We want a cordless robot that cleans private pools: floor, walls and waterline. Our customers have pools of up to about 30 m² and 2 m deep, and they don't want a floating cable or a hose to the filter pump. They drop it in, let it work, lift it out and rinse out the dirt. Plan for 20,000 a year.

It should run 1.5 hours on a charge and draw no more than 60 W. The charger already exists, 12.6 V and 1.8 A, so the robot has to fit that. It should move 10 m³ of water an hour, catch grit down to 0.2 mm and hold 0.5 kg of dirt. Keep it within 400 mm long, 460 mm wide and 270 mm high, and under 9 kg dry, because one person lifts it over the pool's edge. It comes out full of water, so whatever you lift it by has to take 180 N.

It lives in chlorinated water of up to 35 °C and dries in the sun. The electrics must be IP68 and stay dry at 3 m. Emptying the dirt must need no tools, and no finger may reach the pump's rotor, also while the robot is open for emptying. It needs an on/off control that works with wet hands, and a light that shows its state from the poolside.

# The design

**What the water does to the robot**

- Energy: 60 W × 1.5 h = 90 Wh.
- Pressure: 3 m of water is 0.3 bar on every seal.
- Lifting: 180 N at the handle, about 18 kg of robot and water.
- Climbing: only the pump can press the robot on a wall. 10 m³/h is 2.8 kg/s. Through a 52 mm outlet it leaves at 1.3 m/s and pushes back with 3.6 N. An 8 kg machine must therefore be almost weightless under water.

**Decisions**

1. **The jet leaves through the top.** Jet and suction then press the tyres on whatever surface the robot drives on. I estimate 6.5 N together. At a friction of 0.5 that carries 3.2 N. Two foam floats of 0.23 litre each sit high under the deck. A 66 g steel tube in each brush core helps to balance them and holds the brush down. With these alone the robot would weigh about 2 N under water, and 5 N with 0.5 kg of sand, which is more than the grip even before 1 N of drag. A foam ring of 0.105 litre in each wheel therefore takes off another 3.5 N in all, evenly on both axles. The robot then rises with 1.5 N when empty, sinks with 1.5 N when full, and with drag needs 2.5 N of grip either way.

2. **One gearmotor a side, with a pinion between two geared wheels.** A motor for each wheel would add two more of 380 g. Even if the box grew by the 0.09 litre that each takes up, they would add 5.7 N under water, which climbing can't afford. It would also double the drives' shaft seals. The 26-tooth pinion drives two 68-tooth wheels at module 2, with axles 188 mm apart. Tyres of 168 mm then leave 20 mm between them.
   - Speed: 55 rpm × 26/68 = 21 rpm, or 11 m/min.
   - Torque: 1 N m × 68/26 × 0.9 = 2.35 N m a side. Climbing needs 2.5 N × 84 mm / 2 = 0.11 N m, and the brush an estimated 1.0 N m at the wheel.
   - Shaft: if one wheel takes everything, the tooth force is 41 N, 25.5 mm outside the bearing's middle. That bends the 10 mm stainless shaft with about 11 MPa, and 1 N m twists its end, 8 mm across with flats 6 mm apart, with about 18 MPa.

3. **The rear wheels turn the brush.** A brush motor would need another sealed shaft. Instead, a 16-tooth gear runs in an 80-tooth ring inside each rear wheel and turns five times as fast, at 105 rpm. The brush is split, because the two sides turn at different speeds in a bend. Its soft fins reach 1.1 mm below the tread and nearly 4 mm beyond the rear tyres, so they meet a wall first.

4. **A propeller, not a centrifugal wheel.** Assuming 0.02 bar of loss, 10 m³/h at 3000 rpm gives a specific speed of about 520, far into the axial range. Four blades of 38 mm pitch, 50 mm across on a 13 mm hub, sweep 12.6 m³/h. With a fifth of slip, 10 remain. The estimated 0.09 N m sits just under the motor's rated 0.1. A clogging basket raises it, so the motor's margin has still to be measured.

5. **Dirt stops before the pump.** Water enters a 180 × 25 mm floor slot at about 0.6 m/s, lifts a silicone flap and leaves its dirt in a basket with 180 µm mesh. The frame holds about 1.8 litres above its tray. The inflow tends to lift the basket, so its handle stands close under the shut hood. The tray is a hinged door for emptying.

6. **One dry box for motors, battery and circuit board.** Separate pods would need sealed cables between them. The gearmotors lie end to end and leave 50 mm, in which the 42 mm pump motor hangs. The battery lies below. The charger fixes three cells in series. Four in parallel give 11.1 V × 8.8 Ah = 98 Wh; three would give 73 Wh and miss the run time.
   - The lid squeezes a 3 mm silicone cord by 23%. Should the inside reach 0.3 bar, where the relief valve opens, the pressure alone puts 67 N on each of its ten screws, on average.
   - Every shaft that leaves the box passes two lip seals.
   - Water that creeps past worn seals could set the lithium battery on fire, above all on the charger. A leak sensor therefore holds two contacts 1 mm above the box floor. When water joins them, the controller stops the motors and opens a switch in the charging line.
   - The pump motor sits on an anodised aluminium plate in the intake stream, which takes part of its heat.

7. **No moving part of the switch enters the box.** A slider carries a magnet over a potted reed switch, and clicks at off and on.

8. **The carrying bar hangs on the shell, not on the removable deck.** It is a glass-filled PP channel on posts 104 mm apart. 180 N in its middle gives 180 × 104 / 4 = 4.7 N m, or about 25 MPa. Fingers have 19.5 mm under it.

9. **Shell and chassis may shrink differently.** Their six screws sit in slots that point at the robot's middle. These allow 1.2 mm over the 341 mm between the farthest screws.

**Making 20,000 a year**

- Injection moulding for nearly all hard parts: ASA for the sunlit skin and wheel faces, ABS for chassis and basket, PC-ABS for the dry box, acetal for gears and sliding parts. Walls are mostly 2.5 to 3.5 mm with draft, and undercuts are kept where a slide can reach them.
- TPE mouldings for tyres and brush rings; pressed silicone for gasket and flap; moulded closed-cell foam for the floats and the wheels' rings.
- Extrusion, cut to length, for brush cores and the inlet's soft lip.
- Stamping for the two motor plates and the pump plate; turning and grinding for the output shafts, because the seals run on them; heading for the stub axles.
- Die-cut polyester mesh, laid in the basket's mould.
- Bought: motors, battery, bearings, seals, O-rings, sockets, relief valve, leak sensor, reed switch, magnet, lamp and stainless fasteners.

**Cables**

Motor, battery, thermistor and leak sensor leads stay in the box and lie in loops, so that they plug in with the lid lifted. Only the leads of the reed switch and the lamp run in water. They end in IP68 plugs on the lid, so shell and deck come off without opening the box.

**Assembly and service**

1. Glue in the leak sensor, fit battery and clamp, then the two drive cartridges with their sealed housings.
2. Build pump, board and sockets on the lid. Plug in, close, and test for leaks with air. Add impeller and duct.
3. Press the axles into the chassis, lower the unit in and screw it from below.
4. Add shell, deck and brush.
5. Put in the basket, then pin on the hood.
6. Fit pinions, wheels with a foam ring shut in each, and hub caps.

The owner opens the hood and lifts out the basket. Two screws free the deck, which slides 3.6 mm forward and lifts to bare the impeller. Changing the battery is a workshop job: wheels, brush and shell come off first. I accept that, because a battery hatch would be another large joint to seal.

**Check against the brief**

- Size: met, 360 × 412 × 236 mm over brush, tyres and deck lug, of 400 × 460 × 270 allowed.
- Mass: met, 8.07 kg dry in the model against 9 kg.
- Run time: to be tested. A new, full battery gives 98 Wh / 60 W = 1.6 h, but the diode behind the charging socket ends the charge near 12.4 V, a few percent short, and ageing takes more. Once 8% is gone it misses 1.5 h, so the pack needs cells above 2.2 Ah; the buyer has to say how much ageing they must cover.
- Power: met, with a limit in the controller. (3.3 + 2 × 1.0) A × 11.1 V = 59 W. From a freshly charged battery at 12.4 V the pump's speed controller draws less current, but the gearmotors don't: 3.3 A × 11.1 V + 2.0 A × 12.4 V = 61 W. The controller then throttles the gearmotors by 6%, to 23 W, so that with the pump's 37 W the robot draws no more than 60 W. This costs some speed early in a run.
- Charger: met in voltage, 3 × 4.2 V = 12.6 V; 8.8 Ah / 1.8 A is about 5 hours, plus the taper. Whether its plug fits the M12 socket has to be asked.
- Pool size: 11 m/min for 90 minutes with 248 mm of brush sweeps about 245 m², some 3.3 times the floor and walls of a 5 × 6 m pool. Real coverage is to be tested.
- Flow: 10 m³/h by calculation; to be tested with a dirty basket.
- Grit: missed. The mesh meets 0.2 mm, the robot as a whole doesn't yet. The seam between frame and tray has 0.25 mm of play that suction should close, and some water passes the basket through hull seams of up to 0.5 mm. Grit of 0.2 mm fits through these, and the test has to show how much does; they can't be sealed, because they let out air when the robot is dropped in, and each 0.1 litre left under the deck lifts with 1 N. How much may pass is a question for the buyer, still open. All the dirt passes the joint where the tray's mouth fits over the floor slot with 0.3 mm of play, so that joint needs a soft seal, which must not lift the basket. Its lip has still to be worked out, because the basket weighs only about 0.2 N under water. The model below doesn't have this seal yet, and can't be released without it.
- Dirt, 0.5 kg: met by volume for sand, which fills about 0.3 of the 1.8 litres.
- Walls and waterline: to be tested, with an empty and with a full basket. This is the weakest point. Empty, the robot has 2 N of weight less 3.5 N from the wheels' foam rings, so it rises with 1.5 N. 0.5 kg of sand weighs about 3 N under water, so the full robot sinks with 1.5 N. With 1 N of drag either takes 2.5 N of the 3.2 N of grip. Whether the jet still takes the empty robot under has to be tested too. The ballast tubes' wall sets the trim on a prototype.
- IP68 at 3 m: to be tested, and so has whether the leak sensor stops motors and charging in time.
- 35 °C water: 14 W through 0.75 W/K puts the battery near 54 °C. The controller stops at 58 °C; to be tested.
- Chlorine and sun: to be tested, above all on the acetal gears and the chassis' ABS nose.
- Lifting 180 N: met in the bar by calculation, 25 MPa against about 80 for PP-GF30 at 23 °C; the whole path to the chassis is to be tested. Fetching a full robot from 2 m takes a pole with a hook, which isn't in the model yet.
- Tool-free emptying: met; latch, basket handle and tray tab work by hand.
- Fingers: grille gaps are under 7 mm and the pump cage's slots about 8 mm; to be tested with a finger probe. Both stay in place during emptying. With the deck off the impeller is bare, but the reed switch's lead has to be unplugged before the deck comes away, and that cuts all three motors. Whether a finger gets in under a deck that is only raised, with the lead still plugged in, is to be tested too.
- Switch and light: to be tested, the slider with wet thumbs and the five LEDs in the rear wall in sunlight.
- Yearly volume: met by the chosen processes; even eight brush rings a robot, at about a minute each, take one cavity 2,700 hours. Assembly time has still to be worked out.

design.py (build123d, millimetres) builds the pieces and their assembly, and ends with product, the parts list, where each made piece names the folder of its shop programs. Its other words: bodies: what moves as one, the first standing still; joins: how the copies of a body hold; joints: a tree, each at 0 in the pose drawn; after: joints that move first; holds_by: the pair that keeps a setting, or hand, or load; stops: copies that meet at the end of a range; couples: gears, screws, belts and cables; followers: pushed along until they touch; rolls: how it runs on the floor; springs: their two ends; cables: drawn only; order: each copy with the way it comes from, and how far; show: about six seconds of the product at work; comes_out: pulls right out; along: threaded on before the wire is fixed; limbs: a latch, tab or flap that bends as part of its piece; carries: the load of its use; yearly: how many are made in a year; spec: the ratings, loads, sizes and flows of such a product; turn: leaves its place by turning; drives: what moves each axis; tools: tool points with their payload. Part 1 of 4:

FILE: design.py
"""Cordless pool cleaning robot: four geared wheels, a split brush, a propeller pump and a mesh basket.

x runs across the robot, the low nose points to -y, and the origin lies on the floor under the drive pinions.
Front and rear count from that nose. At work the brush leads, toward +y, and sweeps the dirt back to the inlet.
"""
import math
from functools import cache

from build123d import *


DRAFT, SEAT_DRAFT, SHUT_DRAFT = 0.7, 0.55, 3  # the last for edges along which the mould shuts
WALL = 3.0
COVE, THIN_COVE, ROOT = 1.6, 1.2, 0.8  # inside corners of the mouldings: between two walls, at a thinner wall, and at the root of a rib
SUB = Mode.SUBTRACT

# Tapping screws: thread, clearance hole, pilot hole, boss
SCREW_D, SCREW_CLEAR, SCREW_PILOT, SCREW_BOSS = 3.5, 3.9, 2.8, 7.2
SMALL_D, SMALL_CLEAR, SMALL_PILOT, SMALL_BOSS = 2.9, 3.2, 2.3, 6.0

# Axes and gearing
MODULE, PINION_TEETH, WHEEL_TEETH = 2.0, 26, 68
BRUSH_MODULE, BRUSH_TEETH, RING_TEETH = 1.5, 16, 80
BACKLASH = 0.2  # off each tooth, room for sand
AXLE_Y = MODULE * (PINION_TEETH + WHEEL_TEETH) / 2
AXLE_Z = 84.0
BRUSH_ARM, BRUSH_ANGLE = BRUSH_MODULE * (RING_TEETH - BRUSH_TEETH) / 2, 42.75
BRUSH_Y = AXLE_Y + BRUSH_ARM * math.cos(math.radians(BRUSH_ANGLE))
BRUSH_Z = AXLE_Z - BRUSH_ARM * math.sin(math.radians(BRUSH_ANGLE))
PUMP_Y, OUTLET_D = 18.5, 52.0
HINGE_Y, HINGE_Z, HOOD_SWING = -159.0, 96.0, 136.6
LATCH_Y, LATCH_Z, LATCH_SWING = -30.0, 199.0, 15
HINGE_PIN, HINGE_HEAD, LATCH_PIN = 4.0, 7.0, 3.0

# Hood and deck: one curve (y, z), straight across the robot
TOP_CURVE = [(-166, 80), (-161.5, 108), (-143, 141), (-116, 170), (-79, 194), (-24, 213), (28, 222), (100, 226), (170, 226)]
SKIN, SKIN_HALF, SKIN_REAR, SKIN_CORNER, SKIN_GAP = 2.8, 134.8, 94.5, 21.0, 0.5
SPLIT_Z, HOOD_FOOT, HOOD_LIP, SEAM_Y = 86.0, 88.3, 86.9, -23.0
HOOD_RIB_X, HOOD_RIB_T, HOOD_RIB_H = 126.3, 2.4, 7.2
# Channel and its raised pad: y, half width at the surface and at the floor, depth; half width and depth of the pad
CHANNEL = [(-157.5, 94.5, 93, 0.6, 87.5, 0.35), (-140, 93, 89.5, 3, 81, 1.7), (-121, 90, 84.5, 4.5, 75, 2.6), (-96, 87, 78.5, 5.3, 69.5, 3.1),
           (-72, 84, 73.5, 5.5, 65.5, 3.3), (-48, 81, 70, 5.6, 60.5, 3.3), (-23, 78, 66.5, 5.8, 56, 3.3), (4, 74, 62, 6.3, 50.5, 3.3),
           (34, 70.5, 55.5, 7, 44.5, 3.3), (54, 68.5, 52, 7, 40.5, 3.3), (67, 66.5, 53, 4.6, 39, 3.3), (76.5, 61, 55, 0.8, 38, 3.3)]
PAD_DEPTH, PAD_REAR = 3.3, 46.0
SLAT_Y, SLAT_T, SLAT_DEPTH = [-24.5, -17.5, -9, -1.5, 4.8, 11, 17, 23, 29, 35, 43.5], 1.8, 9.3
GRIP_FRONT, GRIP_REAR, GRIP_HALF, GRIP_FOOT = 53.0, 75.5, (50.5, 58.0), 206.0
LUG_X, LUG_T, LUG_HOLE = 101.5, 9.0, (62.0, 228.7, 5.0)
LUG_CURVE = [(37, 222.5), (46, 226.5), (53.5, 233.3), (61, 235.6), (67, 234), (74, 229), (85, 225.3)]
CATCH_HALF, CATCH_Y, CATCH_Z, CATCH_SLOPE, BARB_X, COLLAR_Z = 59.5, (SEAM_Y - 0.3, SEAM_Y + 2.9), 182.0, 18, (8.0, 17.0), 205.0
SEAM_KNEE = 210.0  # below it the seam leans
SEAM_LIP_X, SEAM_LIP_Y, SEAM_LIP_DEPTH = (61.5, 128.5), (SEAM_Y - 5.5, SEAM_Y + 1.9), (SKIN + 0.3, SKIN + 2.2)
# With the hood open, two screws free the deck; it slides forward off its hooks and bares the impeller
DECK_SCREWS, DECK_SEAT, DECK_EAR, HOOK_X, HOOK_Y, HOOK_Z, DECK_SLIDE = [(116.0, -29.0), (-116.0, -29.0)], 201.5, 2.5, (68.0, 88.0), (80.0, 83.2, 86.6), (217.0, 220.0), 3.6

# Switch: a slider with a magnet over a reed switch
SWITCH_X, SWITCH_HALF, SWITCH_Y, SWITCH_FLOOR, SWITCH_TRAVEL = -106.0, 9.5, (37.5, 79.0), 220.0, 13.0
SLIDER_END = SWITCH_Y[1] - 0.7  # its post is the stop at off, which leaves room for the gate's vestige on this end
SLIDER_CURVE = [(57, 224.2), (60.5, 225.6), (63.5, 229.4), (68, 230.6), (71.5, 228.4), (74, 226), (77, 225.2)]
POST_Y, POST_W, KEEPER_Z, SWITCH_PAD = 58.0, 6.6, 212.4, SWITCH_FLOOR - 2.5
CLICK_X, CLICK_Y, CLICK_L, CLICK_T, CLICK_DEPTH, CLICK_SWING = (SWITCH_X - 10, SWITCH_X - 6), 61.0, 16.0, 1.7, 0.7, 3.5
# The magnet stands over one end of the reed: over its middle, both blades would get the same pole
MAGNET_X, MAGNET_Y = SWITCH_X + 4.7, 72.0
REED_Y, REED_Z, REED_PITCH = MAGNET_Y - SWITCH_TRAVEL - 2, 209.5, 28.0
FLOAT_AT, FLOAT_SIZE, FLOAT_OFFSET, FLOAT_Z, FLOAT_POST = (97.0, 25.0), (61.0, 78.0), 17.0, (148.0, 198.0), (10.0, 178.0)

# Latch and its finger recess
LATCH_HALF, LATCH_REAR, LATCH_EAR, LATCH_LEG, LATCH_REST = 57.5, -25.8, 4.0, 20.0, 201.0
RECESS = [(40, -64), (58.3, -38), (58.3, -20)]
RECESS_FLOOR = [(-66, 197.5), (-54, 191.6), (-43, 189), (-31.2, 188.5)]
SPRING_Z, SPRING_D, SPRING_WIRE, SPRING_FREE, SPRING_Y = 181.5, 6.0, 0.6, 17.5, (-40.5, -27.5)

# Shell: the cabin's rear wall (z, y, corner radius), and the fender over the wheels (y, z, share of the blend)
CABIN = [(230, 97, 26), (212, 115.5, 28), (190, 134, 28), (165, 149, 26), (138, 157, 26), (110, 160.5, 26), (82, 162.3, 26)]
RIM_X, SIDE_LEAN, RIM_PROUD, LEDGE_DEPTH, LEDGE_X = 141.0, 0.15, 0.3, 5.2, 129.0
FENDER = [(-168.2, 80, 0), (-163.8, 111, 0), (-146.5, 141, 0), (-118, 161, 0), (-80, 167.5, 0.45), (-30, 167.5, 0.85), (30, 167.8, 1), (80, 168, 1), (118, 162, 0.5), (146.5, 141, 0.25), (163.8, 112, 0.08), (168.2, 80, 0)]
FENDER_BLEND = [(134.8, 26), (141, 21.5), (146, 14.5), (150.5, 7.5), (155, 2.8), (160, 0.5), (165, -0.5), (168.5, -1.9), (171, -4.2)]
FENDER_X, FENDER_WEB, SKIRT_Z = 170.3, 138.6, 100.0
LAP_T, LAP_DEPTH, LAP_END = 2.0, 4.5, 104.0
POCKET_HALF, POCKET_Y, POCKET_Z, POCKET_WALL = 62.5, (50.0, 92.0), 186.0, 2.5
BAR_HALF, BAR_Y, BAR_Z, BAR_WALL, BAR_POST_X = 58.5, (76.5, 89.5), (208.0, 221.0), 2.8, 52.0
LENS_HALF, LENS_Y, LENS_FOOT, LAMP_AT, LAMP_TILT, LEDS, LED_PITCH, LAMP_SIZE = 4.6, (121.0, 145.0), 170.5, (131.2, 187.3), 54, 5, 6.0, (7.0, 32.0, 5.0)
SIDE_SCREWS, SIDE_SEAT = [(sx * 159.0, sy * 62.0) for sx in (1, -1) for sy in (1, -1)], 155.0
REAR_SCREWS, REAR_SEAT = [(90.0, 143.0), (-90.0, 143.0)], 149.0
SHRINK_PLAY = 0.6  # each way, in the chassis' slots and cups for these six

# Chassis
SIDE_X, FLOOR_Z, NOSE_R, NOSE_WALL, NOSE_HALF, GUARD_R, GUARD_X = 151.0, 13.0, 71.0, 3.5, 135.5, 74.0, 170.0
SIDE_WALL, BAY_R, BAY_END, SKID_Y, SKID_Z = 4.2, 56.5, 157.8, 20.0, 8.0
SLOT_HALF, SLOT_TOP, GUARD_START, BOSS_X = 17.5, 168.8, 31, 169.5
INLET_HALF, INLET_Y, INLET_Z = 90.0, (-91.0, -66.0), 39.0
FLAP_X, FLAP_Z, FLAP_T, FLAP_STUD = (51.0, 101.5), (34.0, 69.5), 1.5, (14.0, 63.0, 4.0)
GUIDE_Y, GUIDE_X, GUIDE_Z = (-122.0, -66.0), 121.4, 112.0
NOSE_GUIDE_X, FENCE_X, REST_X, REST_Y = 105.0, 75.0, 101.5, (-104.0, -52.0)
RIB_Y, RIB_X, RIB_Z = (-103.0, -85.0, -45.0, 45.0), 139.0, 150.0
BOX_SCREWS, BOX_SEAT, PAD_D = [(s * 88.0, y) for y in (-17.0, 52.0) for s in (1, -1)], 20.2, 16.0
BAFFLE_Y, BAFFLE_HALF, BAFFLE_T = -96.8, 92.0, 2.2
SUPPORT_PITCH, SUPPORT_Z = 36.0, 103.0

# Wheels. Their sizes along the axle count from WHEEL_X, the tyre's inner face.
WHEEL_X, TYRE_W, TYRE_R, TYRE_RIBS, RIB_H, TYRE_LIP_R, RIM_R, DISH_R = 176.0, 30.0, AXLE_Z, 60, 2.6, 69.6, 76.5, 76.0
DISH_FLAT = DISH_R - 0.6  # under the tyre's lip; it keeps the gate's vestige off the tyre
KEY_Z, KEY_SQUEEZE = 6.0, 0.4  # the tyre's keys, clamped between the slots' floors and the dish
RIM_KEYS, RIM_TOP, RIM_T, WEB_Z, GEAR_Z, SPOKES = 24, 22.5, 3.4, (-3.5, 0.0), -22.5, 12
HUB_D, HUB_TOP, BUSH_D, JOURNAL_D, DISH_SCREW_R, CAP_R, CAP_SKIRT_R, CAP_UNDER = 22.0, 16.0, 16.0, 12.0, 20.0, 27.0, 13.6, 24.6
COLLAR_D, COLLAR_T, TAIL_D, TAIL_L, JOURNAL_L, AXLE_TAP, AXLE_DRILL, CAP_GAP = 15.5, 1.5, 10.0, 18.0, 22.0, 11.0, 14.0, 12.0
WHEEL_FLOAT_R, WHEEL_FLOAT_Z = (31.5, 56.4), (2.0, 18.7)  # it stays off the web, so that the vents there stay open

# Brush: its rows of soft fins reach past the tread of the tyres, and bend that far on the pool's floor. At rest it lies between two rows.
FIN_BEND, FIN_ROOT, FIN_TIP = 1.1, 2.3, 1.4
BRUSH_R = BRUSH_Z + FIN_BEND
FINS, BRUSH_RIM_R, RINGS, RING_W, BRUSH_IN = 20, 30.0, 4, 31.0, 7.0
PEG_BORE, PEG_FLANGE = 12.0, 1.5
CORE_AF, CORE_BORE, SPLINE_W, SPLINE_R, BRUSH_JOURNAL, SPIGOT_L = 24.0, 16.3, 4.0, 9.8, 20.0, 14.0
BALLAST_D, BALLAST_WALL, BALLAST_L = 5 / 8 * IN, 2.0, RINGS * RING_W - 2 * SPIGOT_L - 1
BRUSH_GEAR_X, THRUST_X = (153.5, 169.0), 171.7

# Sealed motor box
BOX_HALF, BOX_Y, BOX_TOP, BOX_WALL, BOX_CORNER, FLANGE_W, FLANGE_T, LID_T = 111.0, (-31.0, 68.0), 139.0, 3.5, 7.0, 11.0, 4.2, 3.5
GASKET_D, GASKET_OUT, GROOVE_W, GROOVE_DEPTH = 3.0, 0.6, 3.8, 2.3
FLANGE_CHAMFER = 0.8  # clears the round corner of the lid's skirt
LID_SCREW_OUT = 6.4
LID_SCREWS = [(x, y) for x in (-98, -33, 33, 98) for y in (BOX_Y[0] - LID_SCREW_OUT, BOX_Y[1] + LID_SCREW_OUT)] + [(s * (BOX_HALF + LID_SCREW_OUT), 40) for s in (1, -1)]
PORT_D, RING_BORE, RING_D, RING_X, HOUSING_PCD, RING_KEY, CUSHION = 37.0, 47.0, 55.0, 121.0, 62.0, 21.5, 1.5
TURRET_D, TURRET_Z, CAP_SCREW_R, SEAL_CAP_D, CAP_EAR, CAP_TOP = 56.0, 151.0, 31.3, 48.0, 2.5, 168.5
CAP_ANGLES, DUCT_ANGLES, DUCT_SCREW_R, DUCT_SEAT = (90, 210, 330), (30, 150, 270), 43.5, 153.0
BOARD_AT, BOARD_SIZE, BOARD_PITCH, BOARD_T, BOARD_Z = (66.0, 19.0), (72.0, 80.0), (63.0, 71.0), 1.6, 132.0
VALVE_X, VALVE_Z, LEADS_AT, PLUG_H = -60.0, 116.0, [(-56.0, -9.0), (-58.0, 32.0)], 28.0
SOCKET_AT, SOCKET_BOSS, TOWER_HALF, TOWER_Y, TOWER_TOP = (-84.0, -29.0, 186.0), 21.0, 15.0, (-23.0, -1.0), 199.0
PANEL_HOLE, PANEL_SEAT_D, PANEL_SEAT_DEPTH = 12.3, 15.8, 1.15  # for M12 x 1.5 and a 12 x 1.5 O-ring
PACK_SIZE, PACK_Y, CLAMP_Y, CLAMP_W, CLAMP_X, CLAMP_SEAT = (113.0, 72.0, 38.0), 22.0, 36.0, 24.0, 68.5, 35.0  # twelve 18650 cells, 6 x 2, with their board and wrap
BOX_FLOOR = BOX_SEAT + BOX_WALL
LEAK_AT = (96.0, 34.0)
LID_TOP = BOX_TOP + LID_T

# Drives: 36 mm planetary gearmotors (pilot 20, 4 x M3 on 28, shaft 8 with a flat), 6800 bearings, 10 x 17 x 5 lip seals
GEARBOX_D, GEARMOTOR_L, PILOT_D, GEARBOX_PCD, SHAFT_D, SHAFT_FLAT, STUB_L = 36.0, 86.0, 20.0, 28.0, 8.0, 3.0, 17.0
PLATE_T, COUPLING_D, COUPLING_X, SET_SCREW_X, BEARING_X, SEAL_D, SEAL_W = 1.9, 17.0, (114.5, 132.5), 122.0, 133.5, 17.0, 5.0
BEARING_D, BEARING_SEAT, BEARING_W, SEAL_GAP, NOSE_D, PINION_X, SHAFT_END = 19.0, 18.97, 5.0, 1.0, 22.0, (153.0, 170.0), 166.5
SHOULDER_D, COUPLING_REAM, COUPLING_DRILL, END_TAP, END_DRILL = 12.0, 14.1, 17.0, 9.0, 12.5
BEARING_BORE, PRESS_D, TRACK_D, CONE_D, CONE_L, END_D = 10.0, 10.01, 9.98, 9.0, 1.4, SHAFT_D - 0.02
SEAL_X = BEARING_X + BEARING_W + SEAL_GAP

# Pump: a 42 mm motor (pilot 13 x 5, 2 x M3 at 25, shaft 6 stepped to 5), two 6 x 12 x 4 lip seals
PUMP_D, PUMP_L, PUMP_PILOT, PUMP_PITCH, PUMP_SHAFT, PUMP_END, PUMP_FLAT, PUMP_SEAL = 42.0, 70.0, (13.0, 5.0), 25.0, 6.0, 5.0, 2.0, (12.0, 4.0)
PUMP_PLATE_D, PUMP_PLATE_T = 74.0, 2.28
CAP_FOOT = TURRET_Z + PUMP_PLATE_T
IMPELLER_D, IMPELLER_Z, BLADES, BLADE_Z, BLADE_H, BLADE_TWIST, IMPELLER_HUB = OUTLET_D - 2, (180.0, 191.0), 4, 2.0, 7.0, 66.0, 13.0
DUCT_Z, BELL_D, CAGE_R, CAGE_BARS = (170.0, COLLAR_Z - 0.25), 70.0, 38.4, 24

# Basket: its top slopes down to the front
BASKET_HALF, BASKET_Y, BASKET_Z, BASKET_TOP, BASKET_WALL, BASKET_CORNER = 118.0, (-142.5, -52.0), 52.0, (116.3, 176.0), 2.4, 10.0
TRAY_Z, TRAY_FRONT, TRAY_WALL, CHIMNEY_Z, MESH_T = 24.0, -113.0, 2.2, 50.0, 0.3
WINDOW_X, HANDLE_HALF, HANDLE_RISE = [(1.5, 49), (57, 105.5)], 53.0, 21.0
LIP_GAP, LIP_T, LIP_TOP, INLET_STUDS = 0.25, 2.0, 56.5, (-70.0, 0.0, 70.0)
DOOR_Y, DOOR_Z, DOOR_X, DOOR_PIN, KNUCKLE_R, KNUCKLE_W, EAR_W, DOOR_SWING = BASKET_Y[1] + 3.2, 57.0, 97.0, 3.0, 3.0, 8.0, 5.7, 190.8
TAB_HALF, TAB_T, TAB_CATCH, TAB_TOP, TAB_EYE, TAB_GRIP, TAB_SWING = 9.0, 1.8, 70.0, 81.0, 5.0, 1.6, 7


# ---------------------------------------------------------------- shapes that many pieces share

def lean(length, angle=DRAFT):
    return abs(length) * math.tan(math.radians(angle))


def polar(radius, angle, centre=(0, 0)):
    return centre[0] + radius * math.cos(math.radians(angle)), centre[1] + radius * math.sin(math.radians(angle))


def post(x, y, z0, z1, d, angle=DRAFT):
    """An upright boss or core pin, d across at z0 and drafted toward z1."""
    place = Plane((x, y, z0), x_dir=(0.6, 0.8, 0), z_dir=(0, 0, z1 - z0))
    return Solid.make_cone(d / 2, d / 2 - lean(z1 - z0, angle), abs(z1 - z0), place) if angle else Solid.make_cylinder(d / 2, abs(z1 - z0), place)


def peg(y, z, x0, x1, d, angle=DRAFT):
    """The same, lying across the robot."""
    place = Plane((x0, y, z), x_dir=(0, 0.6, 0.8), z_dir=(x1 - x0, 0, 0))
    return Solid.make_cone(d / 2, d / 2 - lean(x1 - x0, angle), abs(x1 - x0), place) if angle else Solid.make_cylinder(d / 2, abs(x1 - x0), place)


def pilot(x, y, z0, z1, d=SCREW_PILOT):
    """A cored hole for a tapping screw, with its mouth at z0."""
    return post(x, y, z0, z1, d + 0.1, SEAT_DRAFT)


def rounded(xs, ys, z, r=0.0, inset=0.0):
    """A level rectangle with round corners."""
    (x0, x1), (y0, y1) = sorted(xs), sorted(ys)
    wire = Wire.make_polygon([(x0 + inset, y0 + inset, z), (x1 - inset, y0 + inset, z), (x1 - inset, y1 - inset, z), (x0 + inset, y1 - inset, z)])
    return Face(wire).fillet_2d(r - inset, wire.vertices()).outer_wire() if r else wire


def block(xs, ys, z0, z1, r=0.0, angle=DRAFT):
    """An upright block that has its sizes at z0 and is drafted toward z1."""
    return Solid.make_loft([rounded(xs, ys, z0, r), rounded(xs, ys, z1, r, lean(z1 - z0, angle))], ruled=True)


def box(xs, ys, zs):
    (x0, x1), (y0, y1), (z0, z1) = sorted(xs), sorted(ys), sorted(zs)
    return Solid.make_box(x1 - x0, y1 - y0, z1 - z0, Plane((x0, y0, z0)))


def side_wire(x, *runs):
    """A closed outline in side view: a list of (y, z) is a smooth curve, a single (y, z) a corner."""
    runs = [[Vector(x, *p) for p in (run if isinstance(run, list) else [run])] for run in runs]
    edges = []
    for run, after in zip(runs, runs[1:] + runs[:1]):
        if len(run) > 1:
            edges.append(Edge.make_spline(run, parameters=list(range(len(run)))) if len(run) > 20 else Edge.make_spline(run))
        edges.append(Edge.make_line(run[-1], after[0]))
    return Wire(edges)


def across(x0, x1, *runs):
    """That outline, drawn out across the robot."""
    return Solid.extrude(Face(side_wire(x0, *runs)), (x1 - x0, 0, 0))


def lengthwise(y0, y1, *corners):
    """An outline (x, z), drawn out along the robot."""
    return Solid.extrude(Face(Wire.make_polygon([(x, y0, z) for x, z in corners])), (0, y1 - y0, 0))


def turned(*points, at=(0, 0)):
    """A section (radius, z), turned about an upright axis."""
    section = Face(Wire.make_polygon([(at[0] + 0.6 * r, at[1] + 0.8 * r, z) for r, z in points]))
    return Solid.revolve(section, 360, Axis((*at, 0), (0, 0, 1)))


def both(shape):
    """A feature of the right side, and its twin on the left."""
    return [shape, shape.mirror(Plane.YZ)]


def round_end(solid, radius, end=0):
    """An upright block or room, with the edge of its lowest face rounded, or of its highest (end -1)."""
    return solid.fillet(radius, solid.faces().sort_by(Axis.Z)[end].edges())


def rib_wire(place, thick, height, angle=0.0):
    """The section of a rib that stands on the x axis of place. Its rounded roots run out into the wall."""
    foot, tip = thick / 2, thick / 2 - lean(height, angle)
    root = [polar(ROOT, a, (foot + ROOT, ROOT - 0.05)) for a in (180, 220, 260)]
    right, left = ([place.from_local_coords((s * x, y)) for x, y in ((tip, height), *root, (root[2][0], -1))] for s in (1, -1))
    flank = lambda p: [Edge.make_line(p[0], p[1]), Edge.make_three_point_arc(*p[1:4]), Edge.make_line(p[3], p[4])]
    return Wire([*flank(right), Edge.make_line(right[4], left[4]), *flank(left)[::-1], Edge.make_line(left[0], right[0])])


def cove(body, edge, stations=12):
    """What rounds the inside corner along a curved edge of a body. It runs out into both walls."""
    walls = [face for face in body.faces() if edge in face.edges()]
    def section(point):
        a, b = (face.normal_at(point) for face in walls)
        centre, back = point + (a + b) * (COVE - 0.04) / (1 + a.dot(b)), point - (a + b) / 2
        arc = [centre - way.normalized() * COVE for way in (a, a + b, b)]
        return Wire([Edge.make_three_point_arc(*arc), Edge.make_line(arc[2], back), Edge.make_line(back, arc[0])])
    return Solid.make_loft([section(edge @ (k / stations)) for k in range(stations + 1)])


def corners_at(section, *points):
    return [section.vertices().sort_by_distance(point)[0] for point in points]


def gear_wire(module, teeth, z, thin, tip=1.0, root=1.25, turn=0.0):
    """Involute teeth of 20 degrees, one of them on +x; thin comes off each tooth's thickness."""
    pitch, pressure = module * teeth / 2, math.radians(20)
    base, involute = pitch * math.cos(pressure), lambda a: math.tan(a) - a
    half = lambda r: math.degrees((math.pi * module / 2 - thin) / (2 * pitch) + involute(pressure) - involute(math.acos(min(base / r, 1))))
    sink = (thin - BACKLASH) / 2
    low, high = pitch - root * module - sink, pitch + tip * module - sink
    edges = []
    for k in range(teeth):
        middle = turn + k * 360 / teeth
        rise, fall = ([(*polar(r, middle + way * half(r)), z) for r in (low, pitch, high)[::-way]] for way in (-1, 1))
        edges += [Edge.make_three_point_arc(*rise), Edge.make_line(rise[2], fall[0]), Edge.make_three_point_arc(*fall),
                  Edge.make_line(fall[2], (*polar(low, middle + 360 / teeth - half(low)), z))]
    return Wire(edges)


def gear(module, teeth, z0, z1, thin=BACKLASH, way=1, **form):
    """A moulded gear, with its teeth drafted from z0 toward z1."""
    return Solid.make_loft([gear_wire(module, teeth, z0, thin, **form), gear_wire(module, teeth, z1, thin + way * 2 * lean(z1 - z0, 0.6), **form)], ruled=True)


# ---------------------------------------------------------------- the skin

@cache
def top_curve():
    return Edge.make_spline([Vector(0, *p) for p in TOP_CURVE], [Vector(0, 0.04, 1), Vector(0, 1, 0)])


def below_top(share, depth):
    """The point (y, z) that lies depth under the top curve, that share of the way along it."""
    point, way = top_curve().position_at(share), top_curve().tangent_at(share)
    return point.Y + depth * way.Z, point.Z - depth * way.Y


@cache
def share_at(y):
    low, high = 0.0, 1.0
    for _ in range(24):
        middle = (low + high) / 2
        low, high = (middle, high) if top_curve().position_at(middle).Y < y else (low, middle)
    return low


def top_z(y):
    return top_curve().position_at(share_at(y)).Z


@cache
def under_top(depth):
    """All that lies deeper than depth under the top curve."""
    curve = [below_top(k / 40, depth) for k in range(41)]
    return across(-180, 180, curve, (curve[-1][0], 60), (curve[0][0], 60))


def along_top(rows):
    """A loft along the top curve; each row is a y and a section of (x, depth)."""
    return Solid.make_loft([Wire.make_polygon([(x, *below_top(share_at(y), depth)) for x, depth in section]) for y, section in rows])


@cache
def channel(depth):
    """The channel in hood and deck, less its raised pad, sunk by depth."""
    def section(edge, floor, deep):
        right = [(floor + 0.3 * depth, deep + depth), (edge + 0.3 * depth + (edge - floor) * 0.5, depth - deep * 0.5), (edge + 12, -8)]
        return right + [(-x, d) for x, d in right[::-1]]

    def pad_section(floor, deep, half, high):
        right = [(half - 0.3 * depth, high + depth), (half - 0.3 * depth + (floor - 2.5 - half) * 1.6, high + depth + (deep - high) * 1.6), (floor + 2, 16)]
        return right + [(-x, d) for x, d in right[::-1]]

    trough = along_top([(y, section(edge, floor, deep)) for y, edge, floor, deep, _, _ in CHANNEL])
    pad = along_top([(y - 0.6 * (y == CHANNEL[0][0]), pad_section(floor, deep, half, high)) for y, _, floor, deep, half, high in CHANNEL[:-2]])
    edge_z = top_z(PAD_REAR) - PAD_DEPTH - depth
    return trough - (pad - across(-80, 80, (PAD_REAR - 6, edge_z + 4), (PAD_REAR + 12, edge_z - 8), (PAD_REAR + 20, edge_z - 20), (PAD_REAR + 20, edge_z + 4)))


@cache
def under_skin(depth):
    return under_top(depth) - channel(depth)


def skin_plan(grow=0.0):
    """Hood and deck from above; their edges lean out toward the top."""
    half = SKIN_HALF + grow
    return block((-half, half), (-230, SKIN_REAR - lean(140, 0.6) + grow), SPLIT_Z - 4, 245, SKIN_CORNER - 1.5 + grow, -0.6)


@cache
def white_skin():
    return (under_skin(0) & skin_plan()) - under_skin(SKIN)


def cabin_wire(z, rear, corner, inset):
    """The cabin at one height: its sides lean out from the rim, and run round into the rear wall."""
    slope = (CABIN[0][1] - rear) / 64 + 1.1
    rear, corner = rear - inset * math.hypot(1, max(slope, 0)), corner - inset
    flank = [(RIM_X - inset + SIDE_LEAN * (166 - z) * 0.4, -190), (RIM_X - inset + SIDE_LEAN * (170 - z), -116)]
    flank += [(RIM_X - inset + SIDE_LEAN * (top_z(y) - z), y) for y in (-60, 0)] + [(RIM_X - inset + SIDE_LEAN * (225 - z), rear - corner)]
    x = flank[-1][0]
    right = [Edge.make_spline([Vector(*p, z) for p in flank], [Vector(0.05, 1, 0), Vector(0, 1, 0)]),
             Edge.make_three_point_arc((x, rear - corner, z), (*polar(corner, 45, (x - corner, rear - corner)), z), (x - corner, rear, z))]
    return Wire([*right, Edge.make_line((x - corner, rear, z), (corner - x, rear, z)), *(e.mirror(Plane.YZ) for e in right[::-1]),
                 Edge.make_line((-flank[0][0], -190, z), (*flank[0], z))])


def fender_curve(blend, inset=0.0):
    """The fender in side view, raised by its share of the blend into the cabin."""
    points = []
    for k, (y, z, share) in enumerate(FENDER):
        before, after = FENDER[max(k - 1, 0)], FENDER[min(k + 1, len(FENDER) - 1)]
        way = Vector(after[0] - before[0], after[1] - before[1]).normalized() if 0 < k < len(FENDER) - 1 else Vector(0, -y).normalized()
        out = (blend * share if blend > 0 else blend * (0.1 + 0.9 * way.X ** 2)) - inset
        points.append((y - out * way.Y, z + out * way.X))
    return points


def fender_wire(x, blend, inset=0.0, tilt=0.0):
    points = [Vector(x + tilt * (z - SPLIT_Z), y, z) for y, z in fender_curve(blend, inset)]
    steps = [0.0]
    for a, b in zip(FENDER, FENDER[1:]):
        steps.append(steps[-1] + math.dist(a[:2], b[:2]))
    return Wire([Edge.make_spline(points, parameters=steps), Edge.make_line(points[-1], points[0])])


@cache
def shell_body(inset, roof):
    """The shell's outside (inset 0), or the room inside it, whose roof lies that deep under the top curve."""
    cabin = Solid.make_loft([cabin_wire(z, rear, corner, inset) for z, rear, corner in CABIN[::-1]]) & under_top(roof)
    start = FENDER_BLEND[0][0] + (FENDER_WEB - FENDER_BLEND[0][0]) * inset / WALL
    rows = [(x - inset * min(blend, 12) / 14 if blend > 0 else x + inset / WALL * (x > 170), blend) for x, blend in FENDER_BLEND[1 + bool(inset):]]
    first = fender_wire(start, FENDER_BLEND[bool(inset)][1] - inset, inset, lean(1, 0.6) * (1 if inset else 0.6))
    fender = Solid.make_loft([first, *(fender_wire(x, blend, inset) for x, blend in rows)])
    return cabin.fuse(*both(fender))


def grip_opening(grow=0.0, angle=1.0):
    front, rear = (half + grow for half in GRIP_HALF)
    corners = [(-front, GRIP_FRONT - grow), (front, GRIP_FRONT - grow), (rear, GRIP_REAR + grow), (-rear, GRIP_REAR + grow)]
    face = Face(Wire.make_polygon([(*p, GRIP_FOOT) for p in corners]))
    return Solid.extrude_taper(face.fillet_2d(4.5 + grow, face.vertices()), (0, 0, 24), angle)


def slat_gap(front, rear, half):
    return block((-half, half), (front + SLAT_T / 2, rear - SLAT_T / 2), top_z(rear) - PAD_DEPTH + 1, top_z(front) - SLAT_DEPTH - 2, angle=1.5)


def behind_seam(gap=0.0):
    y = SEAM_Y - gap
    return across(-170, 170, (y + lean(235 - SEAM_KNEE), 235), (y, SEAM_KNEE), (y - lean(SEAM_KNEE - 170, SHUT_DRAFT), 170), (120, 170), (120, 235))


def catch_width(y0, y1):
    """The catch wall from the front; its ends lean like the seam."""
    top = CATCH_HALF + lean(213 - CATCH_Z, SHUT_DRAFT)
    return lengthwise(y0, y1, (-CATCH_HALF, CATCH_Z - 1), (CATCH_HALF, CATCH_Z - 1), (top, 212), (-top, 212))


def leg_room():
    """In the catch wall's face, for the latch's leg."""
    return block((-LATCH_LEG - 0.5, LATCH_LEG + 0.5), (SEAM_Y - 5, CATCH_Y[0] - 0.2), CATCH_Z - 1, SEAM_KNEE, angle=-DRAFT)


def catch_z(y):
    """The catch's underside slopes toward the latch's pivot, so that a pull doesn't open it."""
    return CATCH_Z + lean(1, CATCH_SLOPE) * (y - CATCH_Y[0])


def click_nose(y, grow=0.0):
    """The nose of the keeper's spring arm in side view, with flanks of 45 degrees."""
    tip, foot = SWITCH_PAD + CLICK_DEPTH, KEEPER_Z + 1
    return [(y - 2, foot), (y - 1.5, tip - 1.3 + grow), (y - 0.2, tip + grow), (y + 0.2, tip + grow), (y + 1.5, tip - 1.3 + grow), (y + 2, foot)]


def make_deck():
    """The white rear deck: outlet grille, handle opening, switch recess, lug, and the latch's catch, which also closes the finger recess."""
    recess_x = (SWITCH_X - SWITCH_HALF, SWITCH_X + SWITCH_HALF)
    with BuildPart() as deck:
        add(white_skin() & behind_seam())
        # A lip runs on under the hood's edge, with a cup for each screw
        band = box(SEAM_LIP_X, SEAM_LIP_Y, (190, 220))
        add([(strip & part) - under_skin(SEAM_LIP_DEPTH[1]) for strip in both(band) for part in (under_skin(SEAM_LIP_DEPTH[0]), under_skin(1.4) & behind_seam())])
        add([post(*at, 212, DECK_SEAT, SCREW_BOSS + 5) & under_top(SEAM_LIP_DEPTH[0] + 0.5) for at in DECK_SCREWS])
        add([post(*at, DECK_SEAT + DECK_EAR, 214, SCREW_BOSS + 0.3, -1) + post(*at, DECK_SEAT, 210, SCREW_CLEAR, 0) for at in DECK_SCREWS], mode=SUB)
        # Two hooks go under the shell's ledge
        (leg, heel, toe), (sole, instep) = HOOK_Y, HOOK_Z
        hook = across(HOOK_X[0] - 1, HOOK_X[1] + 1, (leg - 1, 224), (leg - 1, sole), (toe, sole), (toe, instep - 0.9), (toe - 1.5, instep - 0.05), (heel, instep), (heel, 224))
        add(both(hook & block(HOOK_X, (leg, toe + 1), 224, sole, angle=1)))
        # Under the skin: outlet collar, catch wall, switch pad, bosses and float posts
        front, rear = SEAM_Y - 2, CATCH_Y[1] - lean(212 - CATCH_Z, 0.6)
        catch_side = across(-70, 70, (front, catch_z(front)), (rear, catch_z(rear)), (CATCH_Y[1], 212), (front, 212))
        below = [post(0, PUMP_Y, 222, COLLAR_Z, OUTLET_D + 6),
                 (catch_width(front, 0) & behind_seam() & catch_side) - leg_room(),
                 block((recess_x[0] - 2.4, recess_x[1] + 2.4), (SWITCH_Y[0] - 2.4, SWITCH_Y[1] + 2.4), 226, SWITCH_PAD),
                 *(block((x - 1, x + 1), (SEAM_Y + 2, -10), 214, CATCH_Z + 12) for x in (-34, 34))]
        add([feature & under_top(1.4 if feature is below[2] else PAD_DEPTH + 1.7) for feature in below])
        add([*(post(SWITCH_X + s * REED_PITCH / 2, REED_Y, top_z(REED_Y) - 1.6, REED_Z, SMALL_BOSS + 0.4) for s in (1, -1)),
             *both(post(*FLOAT_AT, top_z(FLOAT_AT[1]) - 1.5, FLOAT_POST[1], FLOAT_POST[0] + 0.6, 0.6))])
        add(grip_opening(1.6, -DRAFT) & block((-70, 70), (GRIP_FRONT + DECK_SLIDE, GRIP_REAR - 5), 230, GRIP_FOOT) & under_skin(1.4))  # cheeks at the handle's ends
        # Grille: shallow grooves across the pad, cut right through over the outlet
        add(post(0, PUMP_Y, COLLAR_Z - 1, 216, OUTLET_D + 0.4) & under_top(SLAT_DEPTH), mode=SUB)
        gaps = list(zip(SLAT_Y, SLAT_Y[1:]))
        add([slat_gap(max(front, SEAM_Y + 0.6), rear, 49.5 - 0.2 * rear) - under_top(PAD_DEPTH + 0.9) for front, rear in gaps[:-1]], mode=SUB)
        add([grip_opening(), *(slat_gap(front, rear, 40) & post(0, PUMP_Y, 224, 203, OUTLET_D, 1) for front, rear in gaps[2:])], mode=SUB)
        # Switch recess and slot, and a notch underneath for off and for on
        add([across(CLICK_X[0] - 0.4, CLICK_X[1] + 0.4, *click_nose(y, 0.03)) for y in (CLICK_Y, CLICK_Y - SWITCH_TRAVEL)], mode=SUB)
        add(block(recess_x, SWITCH_Y, SWITCH_FLOOR, 230, 1, -1.5), mode=SUB)
        add(block((SWITCH_X - POST_W / 2 - 0.3, SWITCH_X + POST_W / 2 + 0.3), (POST_Y - SWITCH_TRAVEL - POST_W / 2 - 0.6, POST_Y + POST_W / 2), SWITCH_PAD, 221, 0, -1), mode=SUB)
        # Pierced lug, cored from below
        hump = across(LUG_X - 1, LUG_X + LUG_T + 1, LUG_CURVE, (LUG_CURVE[-1][0], 224), (LUG_CURVE[0][0], 221.5))
        add(hump & block((LUG_X, LUG_X + LUG_T), (20, 95), 221, 240, angle=1.5))
        add(peg(*LUG_HOLE[:2], LUG_X + LUG_T + 1, LUG_X - 1, LUG_HOLE[2]), mode=SUB)
        hollow = across(LUG_X, LUG_X + LUG_T, (42, 218), (42, 222), (48, 225), (55, 231), (61, 233), (67, 231), (73, 226.6), (79, 224), (79, 218))
        add([hollow & block((LUG_X + 2.4, LUG_X + LUG_T - 2.4), ys, 219, 234, angle=1.5) for ys in ((43, 58.2), (65.8, 78))], mode=SUB)
        # Cored holes
        add([*(pilot(SWITCH_X + s * REED_PITCH / 2, REED_Y, REED_Z, 221.5, SMALL_PILOT) for s in (1, -1)),
             *both(post(*FLOAT_AT, FLOAT_POST[1], 216, FLOAT_POST[0] - 3.6, 0.6))], mode=SUB)
    return deck.part


def recess_room(grow=0.0):
    """The finger recess under the latch."""
    corners = [(x + grow, y - grow * (y < -60)) for x, y in RECESS]
    plan = Face(Wire.make_polygon([(*p, 197) for p in corners + [(-x, y) for x, y in corners[::-1]]]))
    walls = Solid.extrude_taper(plan, (0, 0, 20), -1).fuse(Solid.extrude_taper(plan, (0, 0, -16), 1)).clean()
    floor = [(y - grow * 0.4, z - grow) for y, z in RECESS_FLOOR]
    return walls & across(-70, 70, (-72, floor[0][1] + 3), floor, (-10, floor[-1][1]), (-10, 225), (-72, 225))


def latch_gap():
    """Open room behind the recess floor, for the latch's leg."""
    return block((-LATCH_LEG - 0.5, LATCH_LEG + 0.5), (RECESS_FLOOR[-1][0], -10), RECESS_FLOOR[-1][1] + 0.1, 170, angle=-1)

def make_hood():
    """The white hood, with its finger recess, side ribs, hinge knuckles and spring pocket."""
    shares = [share_at(-164.5) + k * (share_at(-28) - share_at(-164.5)) / 16 for k in range(17)]
    places = [Plane((HOOD_RIB_X, *below_top(share, SKIN)), x_dir=(1, 0, 0), z_dir=top_curve().tangent_at(share)) for share in shares]
    with BuildPart() as hood:
        add(white_skin())
        add(recess_room(2.5) & under_skin(1.4))
        add(cove(hood.part, hood.edges(Select.NEW).sort_by(Axis.Y)[0]))
        add(both(Solid.make_loft([rib_wire(place, HOOD_RIB_T, HOOD_RIB_H, 3) for place in places]) & block((-140, 140), (-170, -36), 225, 101)))
        gusset = across(-30, 30, (-75, 191), (-64, 195), (-46, 188), (-48, 186.8))
        add([gusset & block((x - 0.9, x + 0.9), (-80, -40), 196, 185) for x in (-24, 0, 24)])
        add(behind_seam(SKIN_GAP), mode=SUB)
        add(across(-150, 150, (-180, 70), (-180, HOOD_FOOT), (-165, HOOD_FOOT), (-163.2, HOOD_LIP), (-140, HOOD_LIP), (-140, 70)), mode=SUB)  # bevelled, to swing close over the chassis
        # Hinge knuckles
        knuckle = across(128, 136, (HINGE_Y - 6, HINGE_Z - 4.6), (HINGE_Y + 1.8, HINGE_Z - 4.6), (HINGE_Y + 4.5, HINGE_Z - 1.8), (HINGE_Y + 5, 123), (HINGE_Y - 6, 123))
        add(both(knuckle & block((130.1, 134.4), (-175, -140), 124, 90, angle=0.55) & under_top(1.4)))
        # Spring pocket under the recess floor
        add(block((-5.4, 5.4), (SPRING_Y[0] - 2, SPRING_Y[0] + 5), 187.5, SPRING_Z - 3.5))
        add(block((-3.4, 3.4), (SPRING_Y[0], -30), SPRING_Z - 4, 186, angle=0.6), mode=SUB)
        add([recess_room(), latch_gap()], mode=SUB)
        # A wall hides the latch's leg and stops it; with its two cheeks it keeps the pump from drawing water past the leg
        add(block((-42, 42), (RECESS_FLOOR[-1][0] - 2.3, RECESS_FLOOR[-1][0]), 187.5, LATCH_REST))
        add(both(block((LATCH_LEG + 0.6, LATCH_LEG + 2.8), (RECESS_FLOOR[-1][0] - 1, SEAM_Y), 187.5, LATCH_REST - 0.5) - behind_seam(SKIN_GAP)))
        add(both(block((54.8, 59.5), (-44, -36.8), 187.5, LATCH_REST) & recess_room(1.2)))  # the latch's rests
        # Round corners at that wall's root, and under the channel's edges
        y, edge = CHANNEL[3][:2]
        fillet(hood.edges().sort_by_distance((0, RECESS_FLOOR[-1][0] - 2.3, RECESS_FLOOR[-1][1]))[0], SKIN / 2)
        fillet([hood.edges().sort_by_distance((x, *below_top(share_at(y), SKIN)))[0] for x in (edge, -edge)], SKIN / 2)
        add(both(peg(HINGE_Y, HINGE_Z, 136, 129, HINGE_PIN + 0.25, 0)), mode=SUB)
        add(both(peg(LATCH_Y, LATCH_Z, 63, 57, LATCH_PIN + 0.25, 0)), mode=SUB)
    return hood.part


def pocket_body(inset=0.0):
    """The dark pocket under the handle opening."""
    body = block((inset - POCKET_HALF, POCKET_HALF - inset), (POCKET_Y[0] + inset, POCKET_Y[1] - inset), POCKET_Z + inset, 230, 7 - inset, -1)
    return round_end(body, 1.5 * POCKET_WALL - inset) if inset >= 0 else body


def pocket_sill(sink=0.0):
    """The pocket's front wall is level, for the deck to slide over it."""
    return block((-52, 52), (POCKET_Y[0] - 4, POCKET_Y[0] + 5), top_z(GRIP_FRONT) - SKIN - 7.4 - sink, 230, angle=-SHUT_DRAFT)


def skirt_opening():
    return block((-133, 133), (130, 200), 80, SKIRT_Z, angle=3)


def lens_window(grow=0.0):
    return block((-LENS_HALF - grow, LENS_HALF + grow), (LENS_Y[0] - grow, LENS_Y[1] + grow), 160, 212, 3 + grow, 0.6)


def shell_opening():
    """What is cut right through the ledge that carries hood and deck."""
    return block((-LEDGE_X, LEDGE_X), (-230, 82.5), 120, 240, 14, -0.6) - pocket_body(-2)


def hinge_notches():
    """Room for the chassis' hinge lugs."""
    return both(block((125, 141.6), (HINGE_Y - 5.3, -140), SPLIT_Z - 2, HINGE_Z + 5.4, angle=SHUT_DRAFT))


def fender_lap():
    """A rib under the right fender. It laps the chassis' side wall, leads the shell onto it, and shuts that seam against the pump's suction."""
    x0, x1 = SIDE_X + 0.2, SIDE_X + 0.2 + LAP_T
    root, tip = ([fender_wire(x, 5.5, inset).edges().filter_by(GeomType.BSPLINE)[0] for x in xs] for xs, inset in (((x0, x1), WALL / 2), ((x0 + 0.3, x1 - 0.3), WALL + LAP_DEPTH)))
    rails = [*root, *tip[::-1]]
    sides = [Face.make_surface_from_curves(a, b) for a, b in zip(rails, rails[1:] + rails[:1])]
    ends = [Face(Wire.make_polygon([rail @ t for rail in rails])) for t in (0, 1)]
    return Solid(Shell(sides + ends)).fix() & box((140, 160), (-200, 200), (LAP_END, 200))


def make_shell():
    """The grey upper shell: side walls, fenders, rear wall, the ledge for hood and deck, and the handle pocket."""
    with BuildPart() as shell:
        add(shell_body(0, -RIM_PROUD) & block((-FENDER_X, FENDER_X), (-200, 200), SPLIT_Z, 240, angle=0.6))
        add(shell_body(WALL, LEDGE_DEPTH), mode=SUB)
        (ear_x, ear_y), shelf = DECK_SCREWS[0], DECK_SEAT - WALL
        add([pocket_body() & under_top(4.5), *both(fender_lap()), *both(block((LEDGE_X, LEDGE_X + 3.8), (ear_y - 6, ear_y + 6), 212, shelf) & under_top(4.4))])
        roof = shell.faces().sort_by_distance((0, SKIN_REAR + 3, top_z(SKIN_REAR) - LEDGE_DEPTH))[0]
        corners = [edge for edge in roof.edges() if edge.center().Y > POCKET_Y[1] - 7 or (edge.length > 200 and abs(edge.center().X) > LEDGE_X)]
        add([cove(shell.part, edge) & block((-150, 150), (-105, 120), 150, 240, angle=-DRAFT) for edge in corners])
        add(skin_plan(SKIN_GAP) - (under_top(SKIN + 0.05) & box((-150, 150), (-180, 180), (124, 240))), mode=SUB)
        add([shell_opening(), pocket_body(POCKET_WALL), skirt_opening(), lens_window()], mode=SUB)
        add([channel(SKIN + 0.3) & box((-80, 80), (40, 90), (200, 240)), pocket_sill()], mode=SUB)
        add(hinge_notches() + both(post(BAR_POST_X, sum(BAR_Y) / 2, POCKET_Z, POCKET_Z + POCKET_WALL, SCREW_CLEAR, 0)), mode=SUB)
        # Screws: brackets for the deck, bosses for the chassis
        brace = lengthwise(ear_y - 1, ear_y + 1, (ear_x, shelf + 1), (ear_x, shelf - 9), (ear_x + 4, shelf - 9), (LEDGE_X + 2, shelf), (LEDGE_X + 2, shelf + 1)) & block((100, 140), (ear_y - 1, ear_y + 1), shelf + 1, 185)
        add(both(block((ear_x - 5, LEDGE_X + 2), (ear_y - 5.7, ear_y + 5.7), DECK_SEAT, shelf) + [brace, post(ear_x, ear_y, shelf, DECK_SEAT - 13.5, SCREW_BOSS + 0.3)]))
        in_fender = lengthwise(-80, 80, (-166, 150), (166, 150), (166, 165.2), (152, 169.2), (-152, 169.2), (-166, 165.2))
        add([*(post(*at, SIDE_SEAT, 170, SCREW_BOSS, -DRAFT) & in_fender for at in SIDE_SCREWS),
             *(post(*at, REAR_SEAT, 185, SCREW_BOSS, -DRAFT) & across(-120, 120, (130, 120), (152, 120), (152, 156.3), (130, 196.8)) for at in REAR_SCREWS)])
        add([*(pilot(*at, DECK_SEAT, DECK_SEAT - 11.3) for at in DECK_SCREWS),
             *(pilot(*at, SIDE_SEAT, SIDE_SEAT + 10.6) for at in SIDE_SCREWS), *(pilot(*at, REAR_SEAT, REAR_SEAT + 20) for at in REAR_SCREWS)], mode=SUB)
    return shell.part


def make_carrying_bar():
    """A channel on two posts, behind the handle opening. Fingers or the hook take it, and it lifts the shell, not the deck."""
    middle, floor = sum(BAR_Y) / 2, POCKET_Z + POCKET_WALL
    with BuildPart() as bar:
        add(block((-BAR_HALF, BAR_HALF), BAR_Y, BAR_Z[1], BAR_Z[0], 6, 1))
        fillet(bar.faces().sort_by(Axis.Z)[0].edges(), 2)
        add(both(post(BAR_POST_X, middle, BAR_Z[0] + 1, floor, SCREW_BOSS + 1)))
        add(round_end(block((BAR_WALL - BAR_HALF, BAR_HALF - BAR_WALL), (BAR_Y[0] + BAR_WALL, BAR_Y[1] - BAR_WALL), BAR_Z[1], BAR_Z[0] + BAR_WALL, 6 - BAR_WALL, 1), BAR_WALL / 2), mode=SUB)
        add(both(post(BAR_POST_X, middle, BAR_Z[0] + BAR_WALL, floor + 13.5, 4)) + both(pilot(BAR_POST_X, middle, floor, floor + 11.3)), mode=SUB)
    return bar.part


def barb(*outline):
    """An outline (y, z) at each of the latch's barbs; they narrow toward their tips."""
    (x0, x1), (y0, y1) = BARB_X, (SPRING_Y[1] - 2, CATCH_Y[1] + 1)
    inset = lean(y1 - y0, SHUT_DRAFT)
    plan = Face(Wire.make_polygon([(x0 - inset, y0, 170), (x1 + inset, y0, 170), (x1, y1, 170), (x0, y1, 170)]))
    return both(Solid.extrude(plan, (0, 0, 20)) & across(x0 - 1, x1 + 1, *outline))


def barb_windows():
    y0, y1 = SPRING_Y[1] - 1, CATCH_Y[1]
    foot, top = catch_z(SPRING_Y[1] + 3) - 0.25, catch_z(y1) + 0.05
    return barb((y0, foot), (y1, foot), (y1, top), (y0, top + lean(y1 - y0, SHUT_DRAFT)))


def make_latch():
    """The orange latch. Its lip is lifted, and its leg swings out from under the deck's catch wall."""
    top = [(-51, 206.9), (-40, 208.6), (LATCH_REAR + 1, 209.4)]
    lip = [(-LATCH_HALF - 1, -37.5), (-45, -44), (-26, -48.8), (0, -49.6), (26, -48.8), (45, -44), (LATCH_HALF + 1, -37.5)]
    leg_y = SPRING_Y[1]
    root, tip = catch_z(leg_y + 3) - 0.25, catch_z(CATCH_Y[1]) - 0.25
    tapered = lambda x0, x1: Solid.extrude(Face(Wire.make_polygon([(x0, LATCH_REAR + 7, 170), (x1, LATCH_REAR + 7, 170), (x1 - lean(36), LATCH_REAR - 29, 170), (x0 + lean(36), LATCH_REAR - 29, 170)])), (0, 0, 45))
    with BuildPart() as latch:
        with BuildSketch(Plane.XY.offset(190)):
            with BuildLine():
                Spline(*lip)
                Polyline(lip[-1], (LATCH_HALF + 1, LATCH_REAR), (-LATCH_HALF - 1, LATCH_REAR), lip[0])
            make_face()
        extrude(amount=25)
        add(across(-60, 60, top, (LATCH_REAR + 1, 204.95), (-51, 205.25)), mode=Mode.INTERSECT)
        fillet(latch.edges().filter_by(lambda edge: edge.center().Y < -45 and edge.center().Z > 206 and edge.length > 50), 1.1)
        # Drooping corners
        add(both(Solid.extrude(Face(Wire.make_polygon([(44, -50, 207), (60, -50, 202.6), (60, -50, 212), (44, -50, 212)])), (0, 26, 7.6))), mode=SUB)
        # Ears for the pins, leg, two barbs under their windows, and the spring's peg
        ear = [(-34.5, 197.5), (-32, 195.2), (LATCH_REAR, 195), (LATCH_REAR, 206.4)]
        add(both(across(50, 60, (-38.4, 205.5), (-38.4, LATCH_REST + 0.03), (-36, LATCH_REST + 0.03), *ear) & tapered(LATCH_HALF - LATCH_EAR, LATCH_HALF + 2)))
        add(both(across(40, 52, (-36, 205.6), *ear) & tapered(LATCH_HALF - LATCH_EAR - 8, LATCH_HALF - 8.5)))
        add(across(-LATCH_LEG, LATCH_LEG, (LATCH_REAR, 207), (leg_y - 1.3, 207), (leg_y - 1.3, 190), (leg_y, 186), (leg_y, 176), (leg_y + 3, 176), (leg_y + 3, 186), (LATCH_REAR, 190)))
        add(across(-LATCH_LEG, LATCH_LEG, (leg_y - 1, LATCH_Z + 0.8), (LATCH_Y - 1, LATCH_Z + 0.7), (LATCH_Y - 1, LATCH_Z - 0.7), (leg_y - 1, LATCH_Z - 0.8)))  # close to the hood's wall, however it turns
        add(barb_windows(), mode=SUB)
        add(barb((leg_y + 1, 176), (leg_y + 3, 176), (CATCH_Y[1], tip - 1), (CATCH_Y[1], tip), (leg_y + 3, root), (leg_y + 1, root)))
        add(Solid.make_cone(2.2, 1.9, 5, Plane((0, leg_y, SPRING_Z), z_dir=(0, -1, 0))))
        add(tapered(-LATCH_HALF, LATCH_HALF), mode=Mode.INTERSECT)
        add(both(peg(LATCH_Y, LATCH_Z, 60, 44, LATCH_PIN - 0.02, 0)), mode=SUB)
    return latch.part


def make_slider():
    """The switch slider, with a square post that runs in the deck's slot."""
    y0, y1 = SWITCH_Y[0] + SWITCH_TRAVEL, SLIDER_END
    xs = (SWITCH_X - SWITCH_HALF + 0.3, SWITCH_X + SWITCH_HALF - 0.3)
    with BuildPart() as slider:
        add(block(xs, (y0, y1), SWITCH_FLOOR, 232, 1.2, 1))
        add(across(-120, -90, (y0 - 1, 223.6), SLIDER_CURVE, (y1 + 1, 225.2), (y1 + 1, 218), (y0 - 1, 218)), mode=Mode.INTERSECT)
        add(block((xs[0] + 2, xs[1] - 2), (POST_Y + 5, y1 - 2), SWITCH_FLOOR, 232, 0, 1.5) & across(-120, -90, (62, 219), (62, 224), (65, 227.6), (68.5, 228), (73, 223.4), (80, 223), (80, 219)), mode=SUB)
        add(block((SWITCH_X - POST_W / 2, SWITCH_X + POST_W / 2), (POST_Y - POST_W / 2, POST_Y + POST_W / 2), SWITCH_FLOOR, KEEPER_Z + 2.5, 1))
        add(pilot(SWITCH_X, POST_Y, KEEPER_Z + 2.5, 222.6, SMALL_PILOT), mode=SUB)
    return slider.part


def make_keeper():
    """Holds the slider from below and carries the magnet. Its spring arm clicks into the deck's two notches, and lets go at about 4 N."""
    top, root = SWITCH_PAD - 1.2, CLICK_Y + CLICK_L
    with BuildPart() as keeper:
        add(block((CLICK_X[1] + 1.1, SWITCH_X + 10), (POST_Y - 6.5, root + 3.5), KEEPER_Z, top, 2))
        add(block((CLICK_X[0], SWITCH_X), (root, root + 3.5), KEEPER_Z, top, 0.5))
        add(block(CLICK_X, (CLICK_Y - 2.1, root + 1), KEEPER_Z, KEEPER_Z + CLICK_T))
        add(across(*CLICK_X, *click_nose(CLICK_Y)) & block(CLICK_X, (CLICK_Y - 3, CLICK_Y + 3), KEEPER_Z, SWITCH_FLOOR))
        add([post(SWITCH_X, POST_Y, top, top + 0.8, 9.6, 3), post(MAGNET_X, MAGNET_Y, top, top + 0.8, 9.4, 3)])
        add(block((SWITCH_X - POST_W / 2 - 0.05, SWITCH_X + POST_W / 2 + 0.05), (POST_Y - POST_W / 2 - 0.05, POST_Y + POST_W / 2 + 0.05), KEEPER_Z + 2.5, 220, 1, -1), mode=SUB)
        add([post(SWITCH_X, POST_Y, 210, 220, SMALL_CLEAR, 0), post(MAGNET_X, MAGNET_Y, top + 0.8, top - 2.2, 5.92, 0)], mode=SUB)
    return keeper.part


def on_lens():
    """The flat back of the lens; z points out through the wall, and y down along it."""
    return Location((0, *LAMP_AT), (-LAMP_TILT, 0, 0))


def led_domes(d):
    return [post(0, (k - (LEDS - 1) / 2) * LED_PITCH, 0, 0.5, d, 60) for k in range(LEDS)]


def make_lamp_lens():
    """A clear strip in the rear wall, with a dimple behind it for each of the lamp's five LEDs."""
    with BuildPart() as lens:
        add((lens_window(-0.06) & shell_body(0, -RIM_PROUD)) - box((-9, 9), (130, 150), (160, LENS_FOOT)))
        add([on_lens() * cut for cut in (box((-9, 9), (-40, 40), (-40, 0)), *led_domes(4.2))], mode=SUB)
    return lens.part


def make_float():
    """Closed-cell foam, pushed on a post under the deck; the lid below keeps it there."""
    height = FLOAT_Z[1] - FLOAT_Z[0]
    with BuildPart() as foam:
        add(block((-FLOAT_SIZE[0] / 2, FLOAT_SIZE[0] / 2), (FLOAT_OFFSET - FLOAT_SIZE[1] / 2, FLOAT_OFFSET + FLOAT_SIZE[1] / 2), height, 0, 6, 1))
        add(post(0, 0, height, FLOAT_POST[1] - FLOAT_Z[0], FLOAT_POST[0] - 0.4, 1), mode=SUB)
    return foam.part


# ---------------------------------------------------------------- chassis

def tub_wire(x, inset):
    """The wet room in side view, from its outside (inset 0) to its inside (inset 1): nose, floor and the arch over the brush."""
    nose, floor, bay = NOSE_R - inset * NOSE_WALL, FLOOR_Z + inset * NOSE_WALL, BAY_R + inset * WALL
    at = lambda r, angle, centre: Vector(x, *polar(r, angle, centre))
    front, brush = (-AXLE_Y, FLOOR_Z + NOSE_R), (BRUSH_Y, BRUSH_Z)
    foot = Vector(x, at(bay, 179, brush).Y - lean(BRUSH_Z - floor, 1), floor)
    line = [at(bay, 25, brush), Vector(x, 200, 60), Vector(x, 200, 200), Vector(x, -AXLE_Y - nose - 2, 200), at(nose, 181, front)]
    return Wire([Edge.make_three_point_arc(*(at(nose, a, front) for a in (181, 225, 270))), Edge.make_line(at(nose, 270, front), foot),
                 Edge.make_line(foot, at(bay, 179, brush)), Edge.make_three_point_arc(*(at(bay, a, brush) for a in (179, 100, 25))),
                 *(Edge.make_line(a, b) for a, b in zip(line, line[1:]))])


def tub(inset, half=SIDE_X + 30):
    return Solid.extrude(Face(tub_wire(-half, inset)), (2 * half, 0, 0))


def side_wall_inside(z):
    return SIDE_X - SIDE_WALL + lean(z - FLOOR_Z, 0.55)


def under_fender(x0, x1):
    """What stays half a millimetre clear of the shell's fender, so that the pump draws little water past it."""
    return Solid.extrude(Face(fender_wire(x0, 5.5, WALL + 0.5)), (x1 - x0, 0, 0))
